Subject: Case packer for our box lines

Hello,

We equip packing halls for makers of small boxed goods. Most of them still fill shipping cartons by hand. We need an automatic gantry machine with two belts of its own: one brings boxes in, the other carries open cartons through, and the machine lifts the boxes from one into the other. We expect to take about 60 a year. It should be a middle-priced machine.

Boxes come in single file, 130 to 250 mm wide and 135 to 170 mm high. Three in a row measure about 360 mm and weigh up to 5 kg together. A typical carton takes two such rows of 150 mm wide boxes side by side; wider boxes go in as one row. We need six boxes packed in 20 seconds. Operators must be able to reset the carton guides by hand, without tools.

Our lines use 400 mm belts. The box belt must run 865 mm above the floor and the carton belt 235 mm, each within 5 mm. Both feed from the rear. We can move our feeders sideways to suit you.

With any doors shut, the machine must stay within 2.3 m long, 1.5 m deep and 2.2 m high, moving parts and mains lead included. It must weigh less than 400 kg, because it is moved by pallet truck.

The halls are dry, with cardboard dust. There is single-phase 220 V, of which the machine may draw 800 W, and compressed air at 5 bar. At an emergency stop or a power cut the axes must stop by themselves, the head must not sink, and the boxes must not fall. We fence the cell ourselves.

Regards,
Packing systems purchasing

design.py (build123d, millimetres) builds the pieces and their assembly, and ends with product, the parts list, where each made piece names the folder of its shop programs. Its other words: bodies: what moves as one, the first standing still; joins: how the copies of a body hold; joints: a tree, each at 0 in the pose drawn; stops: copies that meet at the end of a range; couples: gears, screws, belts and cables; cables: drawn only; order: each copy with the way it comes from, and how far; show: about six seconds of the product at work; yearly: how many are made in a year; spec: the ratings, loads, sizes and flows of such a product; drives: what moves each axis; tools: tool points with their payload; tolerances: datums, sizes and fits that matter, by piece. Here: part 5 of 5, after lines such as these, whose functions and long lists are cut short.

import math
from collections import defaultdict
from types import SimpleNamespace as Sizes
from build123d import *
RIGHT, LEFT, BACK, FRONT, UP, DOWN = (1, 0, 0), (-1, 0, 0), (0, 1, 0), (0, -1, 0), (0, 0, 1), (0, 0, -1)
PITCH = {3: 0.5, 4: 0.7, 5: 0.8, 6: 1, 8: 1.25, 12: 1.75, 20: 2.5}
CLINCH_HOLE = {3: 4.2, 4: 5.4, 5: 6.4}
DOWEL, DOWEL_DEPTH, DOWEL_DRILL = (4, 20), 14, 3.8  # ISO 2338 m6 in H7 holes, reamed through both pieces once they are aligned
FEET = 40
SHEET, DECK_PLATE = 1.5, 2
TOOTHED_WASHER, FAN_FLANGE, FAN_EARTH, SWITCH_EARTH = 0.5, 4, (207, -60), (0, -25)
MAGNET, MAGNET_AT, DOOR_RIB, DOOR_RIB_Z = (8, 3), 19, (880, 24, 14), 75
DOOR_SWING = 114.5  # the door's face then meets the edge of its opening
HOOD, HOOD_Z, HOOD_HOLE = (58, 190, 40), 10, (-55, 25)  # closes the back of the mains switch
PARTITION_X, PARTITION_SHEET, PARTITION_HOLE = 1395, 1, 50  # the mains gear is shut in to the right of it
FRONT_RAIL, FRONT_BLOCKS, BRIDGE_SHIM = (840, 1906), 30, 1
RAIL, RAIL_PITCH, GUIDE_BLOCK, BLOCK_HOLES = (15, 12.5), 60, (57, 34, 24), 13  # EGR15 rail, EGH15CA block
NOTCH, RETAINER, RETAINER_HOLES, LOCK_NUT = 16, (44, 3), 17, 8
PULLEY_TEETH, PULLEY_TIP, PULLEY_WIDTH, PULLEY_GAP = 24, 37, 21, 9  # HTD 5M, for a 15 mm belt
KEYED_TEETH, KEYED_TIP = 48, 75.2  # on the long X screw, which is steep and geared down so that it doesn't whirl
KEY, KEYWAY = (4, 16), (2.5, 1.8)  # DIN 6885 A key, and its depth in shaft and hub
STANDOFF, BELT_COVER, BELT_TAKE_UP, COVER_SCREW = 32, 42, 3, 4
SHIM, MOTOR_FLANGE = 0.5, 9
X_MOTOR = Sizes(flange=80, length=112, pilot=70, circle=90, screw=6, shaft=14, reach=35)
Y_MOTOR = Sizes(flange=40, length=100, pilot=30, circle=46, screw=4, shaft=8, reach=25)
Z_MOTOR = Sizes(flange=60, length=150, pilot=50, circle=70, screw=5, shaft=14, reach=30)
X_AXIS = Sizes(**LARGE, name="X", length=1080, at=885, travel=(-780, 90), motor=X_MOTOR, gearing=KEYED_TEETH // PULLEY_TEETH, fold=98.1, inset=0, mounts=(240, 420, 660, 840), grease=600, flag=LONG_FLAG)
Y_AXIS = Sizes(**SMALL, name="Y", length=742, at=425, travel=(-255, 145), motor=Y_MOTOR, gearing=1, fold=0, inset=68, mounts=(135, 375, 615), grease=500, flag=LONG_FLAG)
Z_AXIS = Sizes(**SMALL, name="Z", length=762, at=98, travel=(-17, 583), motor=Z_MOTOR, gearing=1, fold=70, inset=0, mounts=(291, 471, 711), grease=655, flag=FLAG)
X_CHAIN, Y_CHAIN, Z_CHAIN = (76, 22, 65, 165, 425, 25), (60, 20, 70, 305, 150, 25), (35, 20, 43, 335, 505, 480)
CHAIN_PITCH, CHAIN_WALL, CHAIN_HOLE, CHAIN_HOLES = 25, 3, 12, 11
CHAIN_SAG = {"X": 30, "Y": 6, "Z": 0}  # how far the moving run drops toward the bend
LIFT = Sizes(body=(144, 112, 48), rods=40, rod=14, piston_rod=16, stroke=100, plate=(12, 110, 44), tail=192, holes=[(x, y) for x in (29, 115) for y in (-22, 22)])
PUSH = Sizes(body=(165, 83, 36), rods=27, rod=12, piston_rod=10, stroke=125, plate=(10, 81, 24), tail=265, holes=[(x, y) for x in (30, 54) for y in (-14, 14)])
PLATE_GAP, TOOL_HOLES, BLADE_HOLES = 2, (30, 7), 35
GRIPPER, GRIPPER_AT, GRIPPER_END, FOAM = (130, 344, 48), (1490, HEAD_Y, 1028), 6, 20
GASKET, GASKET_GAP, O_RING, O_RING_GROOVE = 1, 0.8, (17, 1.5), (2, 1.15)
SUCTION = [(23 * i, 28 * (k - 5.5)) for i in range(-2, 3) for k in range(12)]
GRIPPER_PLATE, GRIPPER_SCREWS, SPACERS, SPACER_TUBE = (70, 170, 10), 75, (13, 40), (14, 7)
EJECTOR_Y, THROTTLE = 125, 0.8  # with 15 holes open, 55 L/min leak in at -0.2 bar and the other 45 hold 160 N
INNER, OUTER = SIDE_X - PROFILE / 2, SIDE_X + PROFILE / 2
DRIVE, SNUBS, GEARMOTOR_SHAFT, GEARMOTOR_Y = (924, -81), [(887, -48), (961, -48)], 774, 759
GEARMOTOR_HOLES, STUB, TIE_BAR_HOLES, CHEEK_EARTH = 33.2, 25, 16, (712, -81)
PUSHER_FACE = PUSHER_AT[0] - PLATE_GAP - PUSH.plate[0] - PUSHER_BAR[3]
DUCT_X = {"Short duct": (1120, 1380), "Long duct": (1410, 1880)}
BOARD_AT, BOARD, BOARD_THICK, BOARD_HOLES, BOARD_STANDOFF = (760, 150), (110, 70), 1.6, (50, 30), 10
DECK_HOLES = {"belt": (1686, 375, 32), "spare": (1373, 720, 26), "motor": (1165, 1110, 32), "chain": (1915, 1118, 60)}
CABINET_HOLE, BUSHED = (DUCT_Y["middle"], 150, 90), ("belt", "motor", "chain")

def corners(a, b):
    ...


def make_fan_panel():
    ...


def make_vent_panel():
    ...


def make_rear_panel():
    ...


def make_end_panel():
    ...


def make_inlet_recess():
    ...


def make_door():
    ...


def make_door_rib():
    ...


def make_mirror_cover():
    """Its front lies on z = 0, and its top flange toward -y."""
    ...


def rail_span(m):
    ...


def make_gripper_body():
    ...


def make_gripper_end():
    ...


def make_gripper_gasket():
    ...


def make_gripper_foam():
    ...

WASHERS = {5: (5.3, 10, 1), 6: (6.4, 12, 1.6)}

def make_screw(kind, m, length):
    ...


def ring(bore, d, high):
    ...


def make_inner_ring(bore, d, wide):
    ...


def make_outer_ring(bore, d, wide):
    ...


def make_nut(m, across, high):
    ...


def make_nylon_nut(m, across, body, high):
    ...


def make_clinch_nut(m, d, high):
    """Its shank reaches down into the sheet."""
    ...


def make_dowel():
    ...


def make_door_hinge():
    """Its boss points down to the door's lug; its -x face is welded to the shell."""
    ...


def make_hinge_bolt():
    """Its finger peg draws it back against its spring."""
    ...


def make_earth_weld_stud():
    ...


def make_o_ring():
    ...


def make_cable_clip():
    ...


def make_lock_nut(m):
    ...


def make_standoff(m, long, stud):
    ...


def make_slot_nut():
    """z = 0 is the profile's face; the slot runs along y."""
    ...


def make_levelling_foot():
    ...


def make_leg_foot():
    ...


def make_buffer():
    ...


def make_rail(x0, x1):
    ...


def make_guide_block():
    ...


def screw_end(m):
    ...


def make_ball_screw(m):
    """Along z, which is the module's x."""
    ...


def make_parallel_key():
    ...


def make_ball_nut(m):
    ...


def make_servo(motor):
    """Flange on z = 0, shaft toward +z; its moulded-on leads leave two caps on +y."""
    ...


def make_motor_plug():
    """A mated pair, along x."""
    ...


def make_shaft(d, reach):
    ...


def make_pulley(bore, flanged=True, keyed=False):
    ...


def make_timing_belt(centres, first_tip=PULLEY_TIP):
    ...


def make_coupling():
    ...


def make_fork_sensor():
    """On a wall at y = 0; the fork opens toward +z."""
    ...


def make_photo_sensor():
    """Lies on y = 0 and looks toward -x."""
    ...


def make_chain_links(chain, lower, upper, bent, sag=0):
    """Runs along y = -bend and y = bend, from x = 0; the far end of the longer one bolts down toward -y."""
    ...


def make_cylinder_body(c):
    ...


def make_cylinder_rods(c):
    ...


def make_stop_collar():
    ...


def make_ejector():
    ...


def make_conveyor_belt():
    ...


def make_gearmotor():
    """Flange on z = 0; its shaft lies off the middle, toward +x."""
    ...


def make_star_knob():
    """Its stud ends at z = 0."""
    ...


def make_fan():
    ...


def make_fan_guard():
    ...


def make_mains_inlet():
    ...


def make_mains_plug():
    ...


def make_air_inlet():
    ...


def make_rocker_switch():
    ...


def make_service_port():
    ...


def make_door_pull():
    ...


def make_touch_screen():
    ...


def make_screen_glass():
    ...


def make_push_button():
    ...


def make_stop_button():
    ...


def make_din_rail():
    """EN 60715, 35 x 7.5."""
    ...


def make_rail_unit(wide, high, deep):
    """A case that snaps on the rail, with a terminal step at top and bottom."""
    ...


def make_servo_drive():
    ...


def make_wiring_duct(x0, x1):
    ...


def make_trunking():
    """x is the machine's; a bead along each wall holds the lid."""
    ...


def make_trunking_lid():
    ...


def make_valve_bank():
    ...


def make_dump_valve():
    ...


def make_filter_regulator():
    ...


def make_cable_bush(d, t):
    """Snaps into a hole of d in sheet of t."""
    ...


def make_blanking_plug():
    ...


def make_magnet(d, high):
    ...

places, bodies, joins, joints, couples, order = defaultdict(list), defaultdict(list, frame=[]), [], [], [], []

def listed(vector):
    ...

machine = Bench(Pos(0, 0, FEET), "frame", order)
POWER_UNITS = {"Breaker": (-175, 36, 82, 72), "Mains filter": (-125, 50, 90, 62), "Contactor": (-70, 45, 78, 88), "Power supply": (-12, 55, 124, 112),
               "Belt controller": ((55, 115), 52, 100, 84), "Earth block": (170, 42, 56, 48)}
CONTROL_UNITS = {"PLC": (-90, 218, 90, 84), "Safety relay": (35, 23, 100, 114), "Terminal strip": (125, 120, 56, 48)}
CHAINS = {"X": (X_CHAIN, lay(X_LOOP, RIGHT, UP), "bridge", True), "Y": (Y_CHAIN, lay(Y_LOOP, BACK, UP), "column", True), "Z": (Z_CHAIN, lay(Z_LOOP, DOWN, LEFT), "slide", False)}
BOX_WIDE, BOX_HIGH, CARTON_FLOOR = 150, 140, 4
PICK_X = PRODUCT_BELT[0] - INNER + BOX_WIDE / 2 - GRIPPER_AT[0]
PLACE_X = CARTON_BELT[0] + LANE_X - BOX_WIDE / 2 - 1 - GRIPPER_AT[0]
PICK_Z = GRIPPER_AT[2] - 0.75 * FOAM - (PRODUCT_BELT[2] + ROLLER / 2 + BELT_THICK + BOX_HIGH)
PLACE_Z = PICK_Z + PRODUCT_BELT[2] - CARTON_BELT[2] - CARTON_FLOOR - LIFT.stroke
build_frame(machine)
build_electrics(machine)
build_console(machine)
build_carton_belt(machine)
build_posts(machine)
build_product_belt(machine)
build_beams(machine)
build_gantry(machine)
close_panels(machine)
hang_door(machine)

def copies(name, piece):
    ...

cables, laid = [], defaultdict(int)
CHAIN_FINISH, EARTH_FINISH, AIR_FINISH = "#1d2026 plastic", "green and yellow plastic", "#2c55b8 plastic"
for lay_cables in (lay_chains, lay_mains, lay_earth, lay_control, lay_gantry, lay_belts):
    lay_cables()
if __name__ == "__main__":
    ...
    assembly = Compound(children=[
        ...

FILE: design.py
        *copies("Gripper body", make_gripper_body()),  # Gripper body
        *copies("Gripper gasket", make_gripper_gasket()),  # Gripper gasket
        *copies("Gripper end", make_gripper_end()),  # Gripper end
        *copies("Gripper foam", make_gripper_foam()),  # Gripper foam
        *copies("Mirror cover", make_mirror_cover()),  # Mirror cover
        *copies("Fan panel", make_fan_panel()),  # Fan panel
        *copies("Inlet recess", make_inlet_recess()),  # Inlet recess
        *copies("End panel", make_end_panel()),  # End panel
        *copies("Vent panel", make_vent_panel()),  # Vent panel
        *copies("Rear panel", make_rear_panel()),  # Rear panel
        *copies("Door", make_door()),  # Door
        *copies("Door rib", make_door_rib()),  # Door rib
        *copies("Weld nut", make_nut(12, 19, 10)),  # Weld nut
        *copies("Clinch nut M4", make_clinch_nut(4, 7.9, 2)),  # Clinch nut M4
        *copies("Clinch nut M3", make_clinch_nut(3, 6.3, 1.5)),  # Clinch nut M3
        *copies("Clinch nut M5", make_clinch_nut(5, 8.7, 2)),  # Clinch nut M5
        *copies("Levelling foot", make_levelling_foot()),  # Levelling foot
        *copies("Nut M12", make_nut(12, 18, 10.8)),  # Nut M12
        *copies("Cable bush 32", make_cable_bush(32, DECK_PLATE)),  # Cable bush 32
        *copies("Cable bush 60", make_cable_bush(60, DECK_PLATE)),  # Cable bush 60
        *copies("Cable bush 50", make_cable_bush(PARTITION_HOLE, PARTITION_SHEET)),  # Cable bush 50
        *copies("Cable bush 25", make_cable_bush(HOOD_HOLE[1], SHEET)),  # Cable bush 25
        *copies("Servo drive", make_servo_drive()),  # Servo drive
        *copies("Short duct", make_wiring_duct(*DUCT_X["Short duct"])),  # Short duct
        *copies("Long duct", make_wiring_duct(*DUCT_X["Long duct"])),  # Long duct
        *copies("Trunking", make_trunking()),  # Trunking
        *copies("Trunking lid", make_trunking_lid()),  # Trunking lid
        *copies("Valve bank", make_valve_bank()),  # Valve bank
        *copies("Filter regulator", make_filter_regulator()),  # Filter regulator
        *copies("Dump valve", make_dump_valve()),  # Dump valve
        *copies("DIN rail", make_din_rail()),  # DIN rail
        *copies("Breaker", make_rail_unit(*POWER_UNITS["Breaker"][1:])),  # Breaker
        *copies("Mains filter", make_rail_unit(*POWER_UNITS["Mains filter"][1:])),  # Mains filter
        *copies("Contactor", make_rail_unit(*POWER_UNITS["Contactor"][1:])),  # Contactor
        *copies("Power supply", make_rail_unit(*POWER_UNITS["Power supply"][1:])),  # Power supply
        *copies("Belt controller", make_rail_unit(*POWER_UNITS["Belt controller"][1:])),  # Belt controller
        *copies("Earth block", make_rail_unit(*POWER_UNITS["Earth block"][1:])),  # Earth block
        *copies("Toothed washer M4", ring(4.3, 8, TOOTHED_WASHER)),  # Toothed washer M4
        *copies("Earth stud", make_standoff(4, 12, 6)),  # Earth stud
        *copies("Cable bush 90", make_cable_bush(90, SHEET)),  # Cable bush 90
        *copies("Door magnet", make_magnet(*MAGNET)),  # Door magnet
        *copies("PLC", make_rail_unit(*CONTROL_UNITS["PLC"][1:])),  # PLC
        *copies("Safety relay", make_rail_unit(*CONTROL_UNITS["Safety relay"][1:])),  # Safety relay
        *copies("Terminal strip", make_rail_unit(*CONTROL_UNITS["Terminal strip"][1:])),  # Terminal strip
        *copies("Board standoff", make_standoff(3, BOARD_STANDOFF, 6)),  # Board standoff
        *copies("Earth weld stud", make_earth_weld_stud()),  # Earth weld stud
        *copies("Rocker switch", make_rocker_switch()),  # Rocker switch
        *copies("Blanking plug", make_blanking_plug()),  # Blanking plug
        *copies("Service port", make_service_port()),  # Service port
        *copies("Push button", make_push_button()),  # Push button
        *copies("Emergency stop button", make_stop_button()),  # Emergency stop button
        *copies("Button nut", make_nut(22, 25, 4)),  # Button nut
        *copies("Touch screen", make_touch_screen()),  # Touch screen
        *copies("Screen glass", make_screen_glass()),  # Screen glass
        *copies("Slot nut", make_slot_nut()),  # Slot nut
        *copies("Bearing 6001 inner ring", make_inner_ring(12, 28, 8)),  # Bearing 6001 inner ring
        *copies("Bearing 6001 outer ring", make_outer_ring(12, 28, 8)),  # Bearing 6001 outer ring
        *copies("Belt gearmotor", make_gearmotor()),  # Belt gearmotor
        *copies("Belt gearmotor shaft", make_shaft(10, 33)),  # Belt gearmotor shaft
        *copies("Pulley 10 bore", make_pulley(10)),  # Pulley 10 bore
        *copies("Plain pulley 10 bore", make_pulley(10, flanged=False)),  # Plain pulley 10 bore
        *copies("Plain pulley 12 bore", make_pulley(12, flanged=False)),  # Plain pulley 12 bore
        *copies("Belt drive timing belt", make_timing_belt(DRIVE[0] - GEARMOTOR_SHAFT)),  # Belt drive timing belt
        *copies("Guard standoff", make_standoff(4, 25, 8)),  # Guard standoff
        *copies("Conveyor belt", make_conveyor_belt()),  # Conveyor belt
        *copies("Washer M5", ring(*WASHERS[5])),  # Washer M5
        *copies("Photo sensor", make_photo_sensor()),  # Photo sensor
        *copies("Nut M3", make_nut(3, 5.5, 2.4)),  # Nut M3
        *copies("Belt cylinder", make_cylinder_body(PUSH)),  # Belt cylinder
        *copies("Belt cylinder rods", make_cylinder_rods(PUSH)),  # Belt cylinder rods
        *copies("Star knob", make_star_knob()),  # Star knob
        *copies("Cable clip", make_cable_clip()),  # Cable clip
        *copies("Leg foot", make_leg_foot()),  # Leg foot
        *copies("X rail", make_rail(*rail_span(X_AXIS))),  # X rail
        *copies("Guide block", make_guide_block()),  # Guide block
        *copies("X ball screw", make_ball_screw(X_AXIS)),  # X ball screw
        *copies("Large ball nut", make_ball_nut(X_AXIS)),  # Large ball nut
        *copies("Bearing 7002 inner ring", make_inner_ring(*X_AXIS.bearing)),  # Bearing 7002 inner ring
        *copies("Bearing 7002 outer ring", make_outer_ring(*X_AXIS.bearing)),  # Bearing 7002 outer ring
        *copies("Bearing shim 32", ring(26, 31.9, SHIM)),  # Bearing shim 32
        *copies("Lock nut M15", make_lock_nut(15)),  # Lock nut M15
        *copies("Bearing 6000 inner ring", make_inner_ring(10, 26, 8)),  # Bearing 6000 inner ring
        *copies("Bearing 6000 outer ring", make_outer_ring(10, 26, 8)),  # Bearing 6000 outer ring
        *copies("X servo motor", make_servo(X_MOTOR)),  # X servo motor
        *copies("X servo shaft", make_shaft(X_MOTOR.shaft, X_MOTOR.reach)),  # X servo shaft
        *copies("Washer M6", ring(*WASHERS[6])),  # Washer M6
        *copies("Nylon nut M6", make_nylon_nut(6, 10, 5.2, 7)),  # Nylon nut M6
        *copies("Pulley 14 bore", make_pulley(14)),  # Pulley 14 bore
        *copies("Parallel key", make_parallel_key()),  # Parallel key
        *copies("Keyed pulley", make_pulley(X_AXIS.seat, flanged=False, keyed=True)),  # Keyed pulley
        *copies("X timing belt", make_timing_belt(X_AXIS.fold, KEYED_TIP)),  # X timing belt
        *copies("Buffer", make_buffer()),  # Buffer
        *copies("Dowel", make_dowel()),  # Dowel
        *copies("Motor plug", make_motor_plug()),  # Motor plug
        *copies("Cover standoff", make_standoff(4, STANDOFF, 8)),  # Cover standoff
        *copies("Fork sensor", make_fork_sensor()),  # Fork sensor
        *copies("Support rail", make_rail(*FRONT_RAIL)),  # Support rail
        *copies("Y rail", make_rail(*rail_span(Y_AXIS))),  # Y rail
        *copies("Y ball screw", make_ball_screw(Y_AXIS)),  # Y ball screw
        *copies("Small ball nut", make_ball_nut(Z_AXIS)),  # Small ball nut
        *copies("Bearing 7001 inner ring", make_inner_ring(*Z_AXIS.bearing)),  # Bearing 7001 inner ring
        *copies("Bearing 7001 outer ring", make_outer_ring(*Z_AXIS.bearing)),  # Bearing 7001 outer ring
        *copies("Bearing shim 28", ring(22, 27.9, SHIM)),  # Bearing shim 28
        *copies("Lock nut M12", make_lock_nut(12)),  # Lock nut M12
        *copies("Y servo motor", make_servo(Y_MOTOR)),  # Y servo motor
        *copies("Y servo shaft", make_shaft(Y_MOTOR.shaft, Y_MOTOR.reach)),  # Y servo shaft
        *copies("Coupling", make_coupling()),  # Coupling
        *copies("Z rail", make_rail(*rail_span(Z_AXIS))),  # Z rail
        *copies("Z ball screw", make_ball_screw(Z_AXIS)),  # Z ball screw
        *copies("Z servo motor", make_servo(Z_MOTOR)),  # Z servo motor
        *copies("Z servo shaft", make_shaft(Z_MOTOR.shaft, Z_MOTOR.reach)),  # Z servo shaft
        *copies("Nylon nut M5", make_nylon_nut(5, 8, 4.7, 6.2)),  # Nylon nut M5
        *copies("Z timing belt", make_timing_belt(Z_AXIS.fold)),  # Z timing belt
        *copies("Lift cylinder", make_cylinder_body(LIFT)),  # Lift cylinder
        *copies("Lift cylinder rods", make_cylinder_rods(LIFT)),  # Lift cylinder rods
        *copies("Stop collar", make_stop_collar()),  # Stop collar
        *copies("O ring", make_o_ring()),  # O ring
        *copies("Vacuum ejector", make_ejector()),  # Vacuum ejector
        *copies("X chain end", make_chain_links(X_CHAIN, X_CHAIN[5], 0, False)),  # X chain end
        *copies("Nut M4", make_nut(4, 7, 3.2)),  # Nut M4
        *copies("X chain bend", make_chain_links(X_CHAIN, 0, X_CHAIN[4], True, CHAIN_SAG["X"])),  # X chain bend
        *copies("Y chain end", make_chain_links(Y_CHAIN, Y_CHAIN[5], 0, False)),  # Y chain end
        *copies("Y chain bend", make_chain_links(Y_CHAIN, 0, Y_CHAIN[4], True, CHAIN_SAG["Y"])),  # Y chain bend
        *copies("Z chain bend", make_chain_links(Z_CHAIN, Z_CHAIN[3], 0, True)),  # Z chain bend
        *copies("Z chain end", make_chain_links(Z_CHAIN, 0, Z_CHAIN[5], False)),  # Z chain end
        *copies("Fan", make_fan()),  # Fan
        *copies("Fan guard", make_fan_guard()),  # Fan guard
        *copies("Nylon nut M4", make_nylon_nut(4, 7, 3.2, 5)),  # Nylon nut M4
        *copies("Mains inlet", make_mains_inlet()),  # Mains inlet
        *copies("Air inlet", make_air_inlet()),  # Air inlet
        *copies("Air inlet nut", make_nut(16, 19, 5)),  # Air inlet nut
        *copies("Mains plug", make_mains_plug()),  # Mains plug
        *copies("Door pull", make_door_pull()),  # Door pull
        *copies("Door hinge", make_door_hinge()),  # Door hinge
        *copies("Door hinge bolt", make_hinge_bolt()),  # Door hinge bolt
        *copies("Button screw M3x6", make_screw("Button", 3, 6)),  # Button screw M3x6
        *copies("Button screw M3x6 with thread lock", make_screw("Button", 3, 6)),  # Button screw M3x6 with thread lock
        *copies("Button screw M3x8", make_screw("Button", 3, 8)),  # Button screw M3x8
        *copies("Button screw M3x8 with thread lock", make_screw("Button", 3, 8)),  # Button screw M3x8 with thread lock
        *copies("Button screw M3x12 with thread lock", make_screw("Button", 3, 12)),  # Button screw M3x12 with thread lock
        *copies("Button screw M4x6", make_screw("Button", 4, 6)),  # Button screw M4x6
        *copies("Button screw M4x8", make_screw("Button", 4, 8)),  # Button screw M4x8
        *copies("Button screw M4x8 with thread lock", make_screw("Button", 4, 8)),  # Button screw M4x8 with thread lock
        *copies("Button screw M4x10", make_screw("Button", 4, 10)),  # Button screw M4x10
        *copies("Button screw M4x10 with thread lock", make_screw("Button", 4, 10)),  # Button screw M4x10 with thread lock
        *copies("Button screw M4x12", make_screw("Button", 4, 12)),  # Button screw M4x12
        *copies("Button screw M4x14", make_screw("Button", 4, 14)),  # Button screw M4x14
        *copies("Button screw M4x16", make_screw("Button", 4, 16)),  # Button screw M4x16
        *copies("Button screw M4x16 with thread lock", make_screw("Button", 4, 16)),  # Button screw M4x16 with thread lock
        *copies("Button screw M5x8", make_screw("Button", 5, 8)),  # Button screw M5x8
        *copies("Button screw M5x10", make_screw("Button", 5, 10)),  # Button screw M5x10
        *copies("Button screw M5x14", make_screw("Button", 5, 14)),  # Button screw M5x14
        *copies("Button screw M5x16", make_screw("Button", 5, 16)),  # Button screw M5x16
        *copies("Button screw M8x20", make_screw("Button", 8, 20)),  # Button screw M8x20
        *copies("Button screw M8x25", make_screw("Button", 8, 25)),  # Button screw M8x25
        *copies("Cap screw M3x10", make_screw("Cap", 3, 10)),  # Cap screw M3x10
        *copies("Cap screw M3x10 with nylon patch", make_screw("Cap", 3, 10)),  # Cap screw M3x10 with nylon patch
        *copies("Cap screw M3x16", make_screw("Cap", 3, 16)),  # Cap screw M3x16
        *copies("Cap screw M4x8", make_screw("Cap", 4, 8)),  # Cap screw M4x8
        *copies("Cap screw M4x12", make_screw("Cap", 4, 12)),  # Cap screw M4x12
        *copies("Cap screw M4x12 with thread lock", make_screw("Cap", 4, 12)),  # Cap screw M4x12 with thread lock
        *copies("Cap screw M4x14 with thread lock", make_screw("Cap", 4, 14)),  # Cap screw M4x14 with thread lock
        *copies("Cap screw M4x16", make_screw("Cap", 4, 16)),  # Cap screw M4x16
        *copies("Cap screw M4x16 with thread lock", make_screw("Cap", 4, 16)),  # Cap screw M4x16 with thread lock
        *copies("Cap screw M4x20", make_screw("Cap", 4, 20)),  # Cap screw M4x20
        *copies("Cap screw M4x20 with thread lock", make_screw("Cap", 4, 20)),  # Cap screw M4x20 with thread lock
        *copies("Cap screw M4x25", make_screw("Cap", 4, 25)),  # Cap screw M4x25
        *copies("Cap screw M4x25 with thread lock", make_screw("Cap", 4, 25)),  # Cap screw M4x25 with thread lock
        *copies("Cap screw M5x8", make_screw("Cap", 5, 8)),  # Cap screw M5x8
        *copies("Cap screw M5x16", make_screw("Cap", 5, 16)),  # Cap screw M5x16
        *copies("Cap screw M5x16 with thread lock", make_screw("Cap", 5, 16)),  # Cap screw M5x16 with thread lock
        *copies("Cap screw M5x18", make_screw("Cap", 5, 18)),  # Cap screw M5x18
        *copies("Cap screw M5x20", make_screw("Cap", 5, 20)),  # Cap screw M5x20
        *copies("Cap screw M5x20 with thread lock", make_screw("Cap", 5, 20)),  # Cap screw M5x20 with thread lock
        *copies("Cap screw M5x25 with thread lock", make_screw("Cap", 5, 25)),  # Cap screw M5x25 with thread lock
        *copies("Cap screw M5x30", make_screw("Cap", 5, 30)),  # Cap screw M5x30
        *copies("Cap screw M5x35", make_screw("Cap", 5, 35)),  # Cap screw M5x35
        *copies("Cap screw M5x40", make_screw("Cap", 5, 40)),  # Cap screw M5x40
        *copies("Cap screw M5x50 with thread lock", make_screw("Cap", 5, 50)),  # Cap screw M5x50 with thread lock
        *copies("Cap screw M6x16", make_screw("Cap", 6, 16)),  # Cap screw M6x16
        *copies("Cap screw M6x16 with thread lock", make_screw("Cap", 6, 16)),  # Cap screw M6x16 with thread lock
        *copies("Cap screw M6x20", make_screw("Cap", 6, 20)),  # Cap screw M6x20
        *copies("Cap screw M6x20 with thread lock", make_screw("Cap", 6, 20)),  # Cap screw M6x20 with thread lock
        *copies("Cap screw M6x25", make_screw("Cap", 6, 25)),  # Cap screw M6x25
        *copies("Cap screw M6x25 with thread lock", make_screw("Cap", 6, 25)),  # Cap screw M6x25 with thread lock
        *copies("Cap screw M6x50", make_screw("Cap", 6, 50)),  # Cap screw M6x50
        *copies("Cap screw M6x50 with thread lock", make_screw("Cap", 6, 50)),  # Cap screw M6x50 with thread lock
        *copies("Cap screw M6x70 with thread lock", make_screw("Cap", 6, 70)),  # Cap screw M6x70 with thread lock
        *copies("Cap screw M8x16", make_screw("Cap", 8, 16)),  # Cap screw M8x16
        *copies("Cap screw M8x20", make_screw("Cap", 8, 20)),  # Cap screw M8x20
        *copies("Cap screw M8x25", make_screw("Cap", 8, 25)),  # Cap screw M8x25
        *copies("Set screw M4x8 with thread lock", make_screw("Set", 4, 8)),  # Set screw M4x8 with thread lock
        *copies("Tapping screw 4.8x13", make_screw("Tapping", 4.8, 13)),  # Tapping screw 4.8x13
    ])


# ---- Materials, bought parts and ratings

PAINT, POLISHED = "#cfd0cc paint", "chrome"
MADE = {
    ("mild steel S235", PAINT): "Long rail, Corner upright, Inner upright, Left top rail, Right top rail, Cross tube, Foot tube, Channel stringer, Panel tab, Door stop, Hinge lug, Cabinet strap, "
                                "Left post pad, Right post pad, Pole pad, Foot pad, Left deck, Right deck, Front sole plate, Rear sole plate",
    ("steel DC01", PAINT): "Channel floor, Drive floor, Partition, Fan panel, Switch panel, Vent panel, Rear panel, End panel, Switch recess, Switch hood, Inlet recess, Cabinet shell, Cabinet back, Door, Door rib",
    ("steel DC01", "#c3c2ae paint"): "Switch plate",
    ("steel DC01", "#b9c0ca paint"): "Console face, Console pad, Console side, Console back",
    ("aluminium 6063-T6", "aluminium"): "Front post, Rear post, X base, Y base, Z base, X cover, Y cover, Z cover, Gripper body, Side member, Stand upright, End stop",
    ("aluminium 6061-T6", "aluminium"): "Pole collar, Post foot, Gusset, Front beam, Rear beam, Cover cleat, Large carriage, Small carriage, X drive plate, Z drive plate, Y bearing block, Bridge plate, "
                                        "Back plate, Adapter plate, Slide plate, Slide rib, X chain arm, Gripper spacer, Gripper plate, Nose block, End roller, Drive roller, Snub roller, Left cheek, Right cheek, "
                                        "Left hanger, Right hanger, Tie bar, Leg plate, Leg spacer, Leg flange, Carton leg, Stand bar, Rod clamp, Riser, Pusher mount, Pusher bar, Stop bracket, Stop cheek, Stop blade",
    ("aluminium 6061-T6", "#1c1c1e paint"): "Y motor plate, Large end cap, Small end cap",
    ("aluminium 6061-T6", "#16305c paint"): "Gripper end",
    ("stainless steel 304", POLISHED): "Mirror cover, Pole, Belt leg, Guide rod",
    ("stainless steel 304", "stainless steel"): "X belt cover, Z belt cover, Sensor flag, X chain tray, Y chain tray, Y chain arm, Z chain bracket, Drive guard, Carton rail, Left guide, Right guide, "
                                                "Inlet guide, Infeed guide, Row sensor bracket, Sensor bracket, Short sensor bracket, Tall sensor bracket, Bearing retainer, Bridge shim, "
                                                "Long sensor flag, End sensor bracket",
    ("aluminium 5052-H32", "aluminium"): "Belt bed",
    ("steel C45", "blackened steel"): "Roller axle, Snub axle, Short stub, Long stub",
    ("foam", "black rubber"): "Gripper foam",
    ("rubber NBR", "black rubber"): "Gripper gasket",
    ("FR4", "green plastic"): "Relay board",
}
BLACK, GREY, STEEL = "black plastic", "#b8bcc0 plastic", "steel"


def thread(d, start, way, long, male=False, pitch=None):
    return {"male": male, "d": d, "pitch": pitch or PITCH[d], "from": list(start), "to": listed(Vector(start) + Vector(way) * long)}


def bought(name, finish, grams, material, threads=()):
    return {"bought": name, "finish": finish, "grams": grams, "material": material, **({"threads": list(threads)} if threads else {})}


pieces = {name: {"folder": name.lower().replace(" ", "_"), "material": material, "finish": finish} for (material, finish), names in MADE.items() for name in names.split(", ")}
STANDARDS = {"Cap": "ISO4762", "Button": "ISO7380", "Set": "ISO4026", "Tapping": "TAPPING"}
pieces |= {name: {"bought": f"{STANDARDS[name.split()[0]]} {name.split()[2]}"} for name in places if name.split()[1:2] == ["screw"]}
pieces |= {f"Bearing {size} {part} ring": {"bought": f"BEARING {size}"} for size in (6000, 6001) for part in ("inner", "outer")}
pieces |= {f"Bearing {size} {part} ring": bought(f"angular contact ball bearing {size} AC", STEEL, grams, "steel") for size in (7001, 7002) for part, grams in (("inner", 7), ("outer", 18))}
GUIDE = "linear guide, size 15 profile rail EGR15 with EGH15CA block and flush side grease nipples"
for m, watts, grams in ((X_AXIS, "400 W 1.27 N m", 2000), (Y_AXIS, "100 W 0.32 N m", 480), (Z_AXIS, "200 W 0.64 N m with 24 V brake 1.3 N m", 1400)):
    servo = f"AC servo motor 220 V {watts}, 3000 rpm, 17-bit encoder, D-cut shaft, flying leads"
    ball_screw = f"ball screw {m.screw} x {m.lead} with flange nut and flush grease nipples"
    pieces |= {
        f"{m.name} servo motor": bought(servo, BLACK, grams, "aluminium"),
        f"{m.name} servo shaft": bought(servo, STEEL, round(0.35 * m.motor.shaft ** 2), "steel"),
        f"{m.name} ball screw": bought(ball_screw, STEEL, round(0.0055 * m.screw ** 2 * m.length), "steel", [thread(m.journal, (0, 0, screw_end(m) + PULLEY_WIDTH), UP, PULLEY_GAP + 2, True, 1)]),
        f"{m.size} ball nut": bought(ball_screw, STEEL, 18 * m.screw, "steel"),
        f"{m.name} rail": bought(GUIDE, STEEL, round(1.25 * (m.length - m.inset)), "steel"),
        f"Lock nut M{m.journal}": bought(f"bearing lock nut M{m.journal}x1 with locking insert", "blackened steel", 8, "steel", [thread(m.journal, (0, 0, 0), UP, LOCK_NUT, pitch=1)]),
        f"Bearing shim {m.bearing[1]}": bought(f"shim ring {m.bearing[1] - 6} x {m.bearing[1]} x {SHIM}", STEEL, 1, "steel"),
    }
for axis, (chain, _, _, bend_moves) in CHAINS.items():
    wide, high, bend, fixed, moving, end = chain
    whole = fixed + moving + math.pi * bend
    for part, long in (("bend", whole - end), ("end", end)):
        name = f"cable chain {wide} x {high} R{bend} of {round(whole / CHAIN_PITCH)} links, its {part} with bracket and strain-relief comb"
        pieces[f"{axis} chain {part}"] = bought(name, CHAIN_FINISH, round(0.45 * long), "PA6")
LIFT_NAME, PUSH_NAME = "guided pneumatic cylinder, bore 32, stroke 100, with reed switches and pilot check", "guided pneumatic cylinder, bore 20, stroke 125, with reed switches"
GEARMOTOR_NAME, SCREEN_NAME = "AC motor 220 V 40 W with 18:1 gearbox and tacho, 4 N m", "7 inch touch screen 24 V 8 W"
HINGE_NAME = "weld-on concealed cabinet hinge with 6 mm spring bolt"
pieces |= {
    "Support rail": bought(GUIDE, STEEL, round(1.25 * (FRONT_RAIL[1] - FRONT_RAIL[0])), "steel"),
    "Guide block": bought(GUIDE, STEEL, 150, "steel", [thread(4, (x, y, GUIDE_BLOCK[2]), DOWN, 7) for x, y in corners(BLOCK_HOLES, BLOCK_HOLES)]),
    **{f"{kind} {d} bore": bought(f"timing pulley HTD 5M 24 teeth, {flanges}, bore {d}", "aluminium", grams, "aluminium", [thread(4, (d / 2, 0, PULLEY_WIDTH / 2), RIGHT, (PULLEY_TIP - d) / 2 - 2)])
       for kind, flanges, grams, bores in (("Pulley", "two flanges", 55, (10, 14)), ("Plain pulley", "no flanges", 48, (10, 12))) for d in bores},
    "Keyed pulley": bought(f"timing pulley HTD 5M {KEYED_TEETH} teeth, no flanges, bore {X_AXIS.seat} with keyway", "aluminium", 225, "aluminium",
                           [thread(4, (X_AXIS.seat / 2, 0, PULLEY_WIDTH / 2), RIGHT, (PULLEY_TIP - X_AXIS.seat) / 2)]),
    "Parallel key": bought("parallel key DIN 6885 A {0} x {0} x {1}".format(*KEY), STEEL, 2, "steel"),
    "X timing belt": bought("timing belt HTD 380-5M-15", "black rubber", 22, "rubber"),
    "Z timing belt": bought("timing belt HTD 260-5M-15", "black rubber", 15, "rubber"),
    "Belt drive timing belt": bought("timing belt HTD 420-5M-15", "black rubber", 24, "rubber"),
    "Coupling": bought("flexible disc coupling 25 x 34, bores 8 and 10", "aluminium", 35, "aluminium", [thread(4, (r, 0, z), RIGHT, 12.5 - r) for r, z in ((4, 5.5), (5, 28.5))]),
    "Buffer": bought("self-adhesive urethane buffer 12 x 4", "black rubber", 1, "rubber"),
    "Cover standoff": bought("hexagon standoff M4 x 32", "brass", 8, "brass", [thread(4, (0, 0, 0), DOWN, 8, True), thread(4, (0, 0, STANDOFF), DOWN, 10)]),
    "Guard standoff": bought("hexagon standoff M4 x 25", "brass", 6, "brass", [thread(4, (0, 0, 0), DOWN, 8, True), thread(4, (0, 0, 25), DOWN, 10)]),
    "Board standoff": bought("hexagon standoff M3 x 10", "brass", 2, "brass", [thread(3, (0, 0, 0), DOWN, 6, True), thread(3, (0, 0, 10), DOWN, 8)]),
    "Earth stud": bought("earth stud M4 with ring terminals", "brass", 4, "brass", [thread(4, (0, 0, 0), DOWN, 6, True)]),
    "Earth weld stud": bought("earth weld stud M4 x 10 with ring terminal, toothed washer and nut", "zinc steel", 3, "steel"),
    "Toothed washer M4": bought("toothed lock washer DIN 6797 A4.3", "zinc steel", 0.2, "steel"),
    "Fork sensor": bought("fork photo sensor 24 V, home and limit switch", BLACK, 8, "ABS"),
    "Photo sensor": bought("diffuse photoelectric sensor 24 V", "#1c6b55 plastic", 20, "ABS"),
    "Lift cylinder": bought(LIFT_NAME, "aluminium", 1500, "aluminium"),
    "Lift cylinder rods": bought(LIFT_NAME, POLISHED, 950, "steel", [thread(6, (-PLATE_GAP - LIFT.plate[0], y, z), RIGHT, LIFT.plate[0]) for z, y in corners(*SPACERS)]
                                 + [thread(8, (LIFT.tail, s * LIFT.rods, 0), RIGHT, 14, True) for s in (-1, 1)]),
    "Stop collar": bought("urethane stop collar 22 x 25, M8", "#34459a plastic", 12, "TPU", [thread(8, (0, 0, 0), UP, 16)]),
    "Belt cylinder": bought(PUSH_NAME, "aluminium", 1000, "aluminium", [thread(5, (x, y, -PUSH.body[2] / 2), UP, 15) for x, y in PUSH.holes]),
    "Belt cylinder rods": bought(PUSH_NAME, POLISHED, 700, "steel", [thread(4, (-PLATE_GAP - PUSH.plate[0], y, z), RIGHT, PUSH.plate[0]) for y, z in corners(*TOOL_HOLES)]
                                 + [thread(3, (-PLATE_GAP - PUSH.plate[0] / 2, s * BLADE_HOLES, -PUSH.plate[2] / 2), UP, 9) for s in (-1, 1)]),
    "Vacuum ejector": bought("multistage vacuum ejector 140 L/min with latching suction valve, blow-off valve, vacuum switch and push-in elbow, 24 V", BLACK, 260, "aluminium"),
    "Conveyor belt": bought("endless conveyor belt 400 x 2, PVC-coated fabric", "#17552f plastic", 2400, "fabric"),

    "Belt gearmotor": bought(GEARMOTOR_NAME, BLACK, 2700, "aluminium", [thread(5, (x, y, 0), DOWN, 15) for x, y in corners(GEARMOTOR_HOLES, GEARMOTOR_HOLES)]),
    "Belt gearmotor shaft": bought(GEARMOTOR_NAME, STEEL, 38, "steel"),
    "Slot nut": bought("T-slot nut, 30 series slot 8, M5", "zinc steel", 6, "steel", [thread(5, (0, 0, -0.6), DOWN, 6.4)]),
    **{f"Washer M{m}": {"bought": f"ISO7089 M{m}"} for m in WASHERS},
    **{f"Nut M{m}": {"bought": f"ISO4032 M{m}"} for m in (3, 4, 12)},
    **{f"Nylon nut M{m}": {"bought": f"ISO10511 M{m}"} for m in (4, 5, 6)},
    **{f"Clinch nut M{m}": {"bought": f"CLINCH M{m}"} for m in CLINCH_HOLE},
    "Dowel": {"bought": "ISO2338 {}x{}".format(*DOWEL)},
    "Motor plug": bought("keyed in-line plug and socket for a servo motor's lead", "#d8d8d2 plastic", 12, "PA6"),
    "O ring": {"bought": "ORING {}x{}".format(*O_RING)},
    "Cable clip": bought("self-adhesive cable tie mount 20 x 20 with tie", "white plastic", 2, "PA6"),
    "Weld nut": bought("hexagon weld nut DIN 929 M12", STEEL, 14, "steel", [thread(12, (0, 0, 0), UP, 10)]),
    "Levelling foot": bought("levelling foot 56, M12", "zinc steel", 190, "steel", [thread(12, (0, 0, 20), DOWN, FEET, True)]),
    "Leg foot": bought("adjusting foot 38, M20, tapped M8", "blackened steel", 380, "steel", [thread(20, (0, 0, 112), DOWN, 90, True), thread(8, (0, 0, 0), UP, 18)]),
    "Star knob": bought("star knob 36 with M6 stud", BLACK, 20, "PA6", [thread(6, (0, 0, 0), UP, 12, True)]),
    "Fan": bought("axial fan 120 x 38, 220 V 20 W", BLACK, 420, "aluminium"),
    "Fan guard": bought("wire fan guard 120", POLISHED, 40, "steel"),
    "Mains inlet": bought("appliance inlet IEC C14 250 V 10 A", BLACK, 12, "PA6"),
    "Mains plug": bought("moulded cord plug IEC C13 250 V 10 A with strain relief", BLACK, 45, "PVC"),
    "Air inlet": bought("bulkhead push-in fitting for 8 mm tube", BLACK, 25, "brass", [thread(16, (0, 0, 0), DOWN, 20, True, 1)]),
    "Air inlet nut": bought("bulkhead nut M16x1", "brass", 6, "brass", [thread(16, (0, 0, 0), UP, 5, pitch=1)]),
    "Rocker switch": bought("two-pole rocker switch KCD4 250 V 16 A, lit", "#3a1012 plastic", 14, "PA6"),
    "Service port": bought("DE-9 panel socket", BLACK, 8, "PBT-GF30", [thread(3, (0, s * 12.5, 0), DOWN, 4) for s in (-1, 1)]),
    **{f"Cable bush {d}": bought(f"snap-in membrane cable grommet for a {d} mm hole", BLACK, d // 12, "PA6") for d in (*[DECK_HOLES[k][2] for k in BUSHED], CABINET_HOLE[2], PARTITION_HOLE, HOOD_HOLE[1])},
    "Blanking plug": bought("snap-in blanking plug for a 16 mm hole", BLACK, 1, "PA6"),
    "Door pull": bought("snap-in recessed door pull 88 x 114 with finger lip", POLISHED, 45, "ABS") | {"inside": BLACK},
    "Door hinge": bought(HINGE_NAME, "zinc steel", 60, "steel"),
    "Door hinge bolt": bought(HINGE_NAME, "zinc steel", 10, "steel"),
    "Door magnet": {"bought": "MAGNET {}x{}".format(*MAGNET)},
    "Touch screen": bought(SCREEN_NAME, "#25272b plastic", 520, "ABS"),
    "Screen glass": bought(SCREEN_NAME, "#c8c8c4 plastic", 40, "glass"),
    "Push button": bought("metal push button 22 mm, 24 V", POLISHED, 35, "brass", [thread(22, (0, 0, 0), DOWN, 14, True, 1)]),
    "Emergency stop button": bought("emergency stop mushroom button 22 mm, two break contacts", "#9c1c1c plastic", 55, "PA6", [thread(22, (0, 0, 0), DOWN, 14, True, 1)]),
    "Button nut": bought("button nut M22x1", "brass", 5, "brass", [thread(22, (0, 0, 0), UP, 4, pitch=1)]),
    "DIN rail": bought("top hat rail 35 x 7.5, 420 long", "zinc steel", 140, "steel"),
    "Breaker": bought("two-pole circuit breaker C10, 230 V", "white plastic", 220, "PA6"),
    "Mains filter": bought("mains filter 250 V 10 A with screw terminals, rail mount", "zinc steel", 300, "steel"),
    "Contactor": bought("contactor 12 A, coil 24 V", GREY, 350, "PA6"),
    "Power supply": bought("power supply 110-240 V to 24 V 5 A, rail mount", GREY, 600, "PA6"),
    "Belt controller": bought("motor speed controller 220 V 40 W, rail mount", GREY, 250, "PA6"),
    "PLC": bought("PLC 24 V, 36 inputs, 24 outputs, three of them pulse outputs", "#d8d8d2 plastic", 750, "PA6"),
    "Safety relay": bought("two-channel safety relay 24 V with three safety contacts, a signal contact and monitored reset", "yellow plastic", 190, "PA6"),
    "Terminal strip": bought("terminal strip, 24 three-level sensor terminals, rail mount", GREY, 220, "PA6"),
    "Servo drive": bought("AC servo drive 220 V, to 400 W, 8.5 A peak, with built-in dynamic brake, 40 W braking resistor, overtravel inputs and ready, alarm and brake outputs", "#2a2c30 plastic", 900, "ABS"),
    "Earth block": bought("earth terminal block, 14 ways, rail mount", "green and yellow plastic", 110, "PA6"),
    **{name: bought(f"slotted wiring duct 40 x 60, {x1 - x0} long", "#27407a plastic", (x1 - x0) // 3, "PVC") for name, (x0, x1) in DUCT_X.items()},
    "Trunking": bought("cable trunking 60 x 60", "#27407a plastic", 350, "PVC"),
    "Trunking lid": bought("snap-on lid for cable trunking 60", "#27407a plastic", 130, "PVC"),
    "Valve bank": bought("bank of three 5/3 solenoid valves 24 V, exhaust centre", "aluminium", 800, "aluminium"),
    "Dump valve": bought("3/2 solenoid dump valve G1/4 24 V, normally closed, with soft start and silencer", "aluminium", 300, "aluminium"),
    "Filter regulator": bought("air filter regulator G1/4 with pressure switch and bracket", "aluminium", 350, "aluminium"),
}
THRUST = {m.name: round(2000 * math.pi * 0.9 * torque * m.gearing / m.lead) for m, torque in ((X_AXIS, 1.27), (Y_AXIS, 0.32), (Z_AXIS, 0.64))}

product = {
    "name": "Gantry case packer robot",
    "yearly": 60,
    "pieces": pieces,
    "bodies": dict(bodies),
    "joins": joins,
    "joints": joints,
    "stops": [{"joint": "lift", "at": LIFT.stroke, "between": ["Stop collar-1", "Lift cylinder-1"]},
              {"joint": "door", "at": DOOR_SWING, "between": ["Door-1", "Cabinet shell-1"]}],
    "couples": couples,
    "drives": [
        *[{"joint": m.name, "by": [f"{m.name} servo motor-1", f"{m.name} servo shaft-1"], "rated": THRUST[m.name], "peak": 3 * THRUST[m.name], "speed": 50 * m.lead // m.gearing, "brake": m is Z_AXIS} for m in (X_AXIS, Y_AXIS, Z_AXIS)],
        {"joint": "lift", "by": ["Lift cylinder-1", "Lift cylinder rods-1"], "rated": 300, "peak": 400, "speed": 300},  # for each cylinder, its pull and its push at 5 bar
        *[{"joint": name, "by": [f"Belt cylinder-{k}", f"Belt cylinder rods-{k}"], "rated": 115, "peak": 155, "speed": 300} for k, name in ((1, "carton stop"), (2, "pusher"))],
        *[{"joint": name, "by": [f"Belt gearmotor-{k}", f"Belt gearmotor shaft-{k}"], "rated": 4, "peak": 5, "speed": 430} for k, name in ((1, "carton belt"), (2, "product belt"))],
    ],
    "tools": [{"on": "Gripper foam-1", "at": machine.point((*GRIPPER_AT[:2], GRIPPER_AT[2] - FOAM)), "payload_kg": 5}],
    "tolerances": {"together": [["X base", "X drive plate"], ["X base", "Large end cap"], ["Y base", "Y motor plate"], ["Y base", "Small end cap"], ["Z base", "Z drive plate"], ["Z base", "Small end cap"],
                                ["X base", "Rear beam"], ["Large carriage", "Bridge plate"], ["Y base", "Back plate"], ["Small carriage", "Adapter plate"], ["Z base", "Adapter plate"], ["Small carriage", "Slide plate"]]},
    "cables": cables,
    "order": order,
    "show": [
        {"move": {"product belt": 360, "carton belt": 360}, "seconds": 0.85, "steady": True},
        {"move": {"pusher": PUSHER_FACE - BOX_WIDE + INNER, "X": PICK_X, "Y": 70}, "seconds": 0.55},
        {"move": {"Z": PICK_Z, "pusher": 0}, "seconds": 0.55},
        {"move": {"Z": Z_AXIS.travel[0]}, "seconds": 0.3},
        {"move": {"X": PLACE_X, "Y": 40}, "seconds": 1.15},
        {"move": {"Z": PLACE_Z, "lift": LIFT.stroke}, "seconds": 1.4},
        {"move": {"Z": 0, "lift": 0, "carton stop": PUSH.stroke}, "seconds": 1.4},
        {"move": {"X": 0, "Y": 0, "carton belt": 660}, "seconds": 1.25},
    ],
    "spec": {"grams": 340000, "volts": 220, "watts": 800,
             "flows": [{"of": "air", "bar": -0.2, "bore": THROTTLE, "in": machine.point(Vector(GRIPPER_AT) + (*SUCTION[30], 2 - FOAM)), "out": machine.point(Vector(GRIPPER_AT) + (0, EJECTOR_Y, GRIPPER[2] + 8))}]},
}
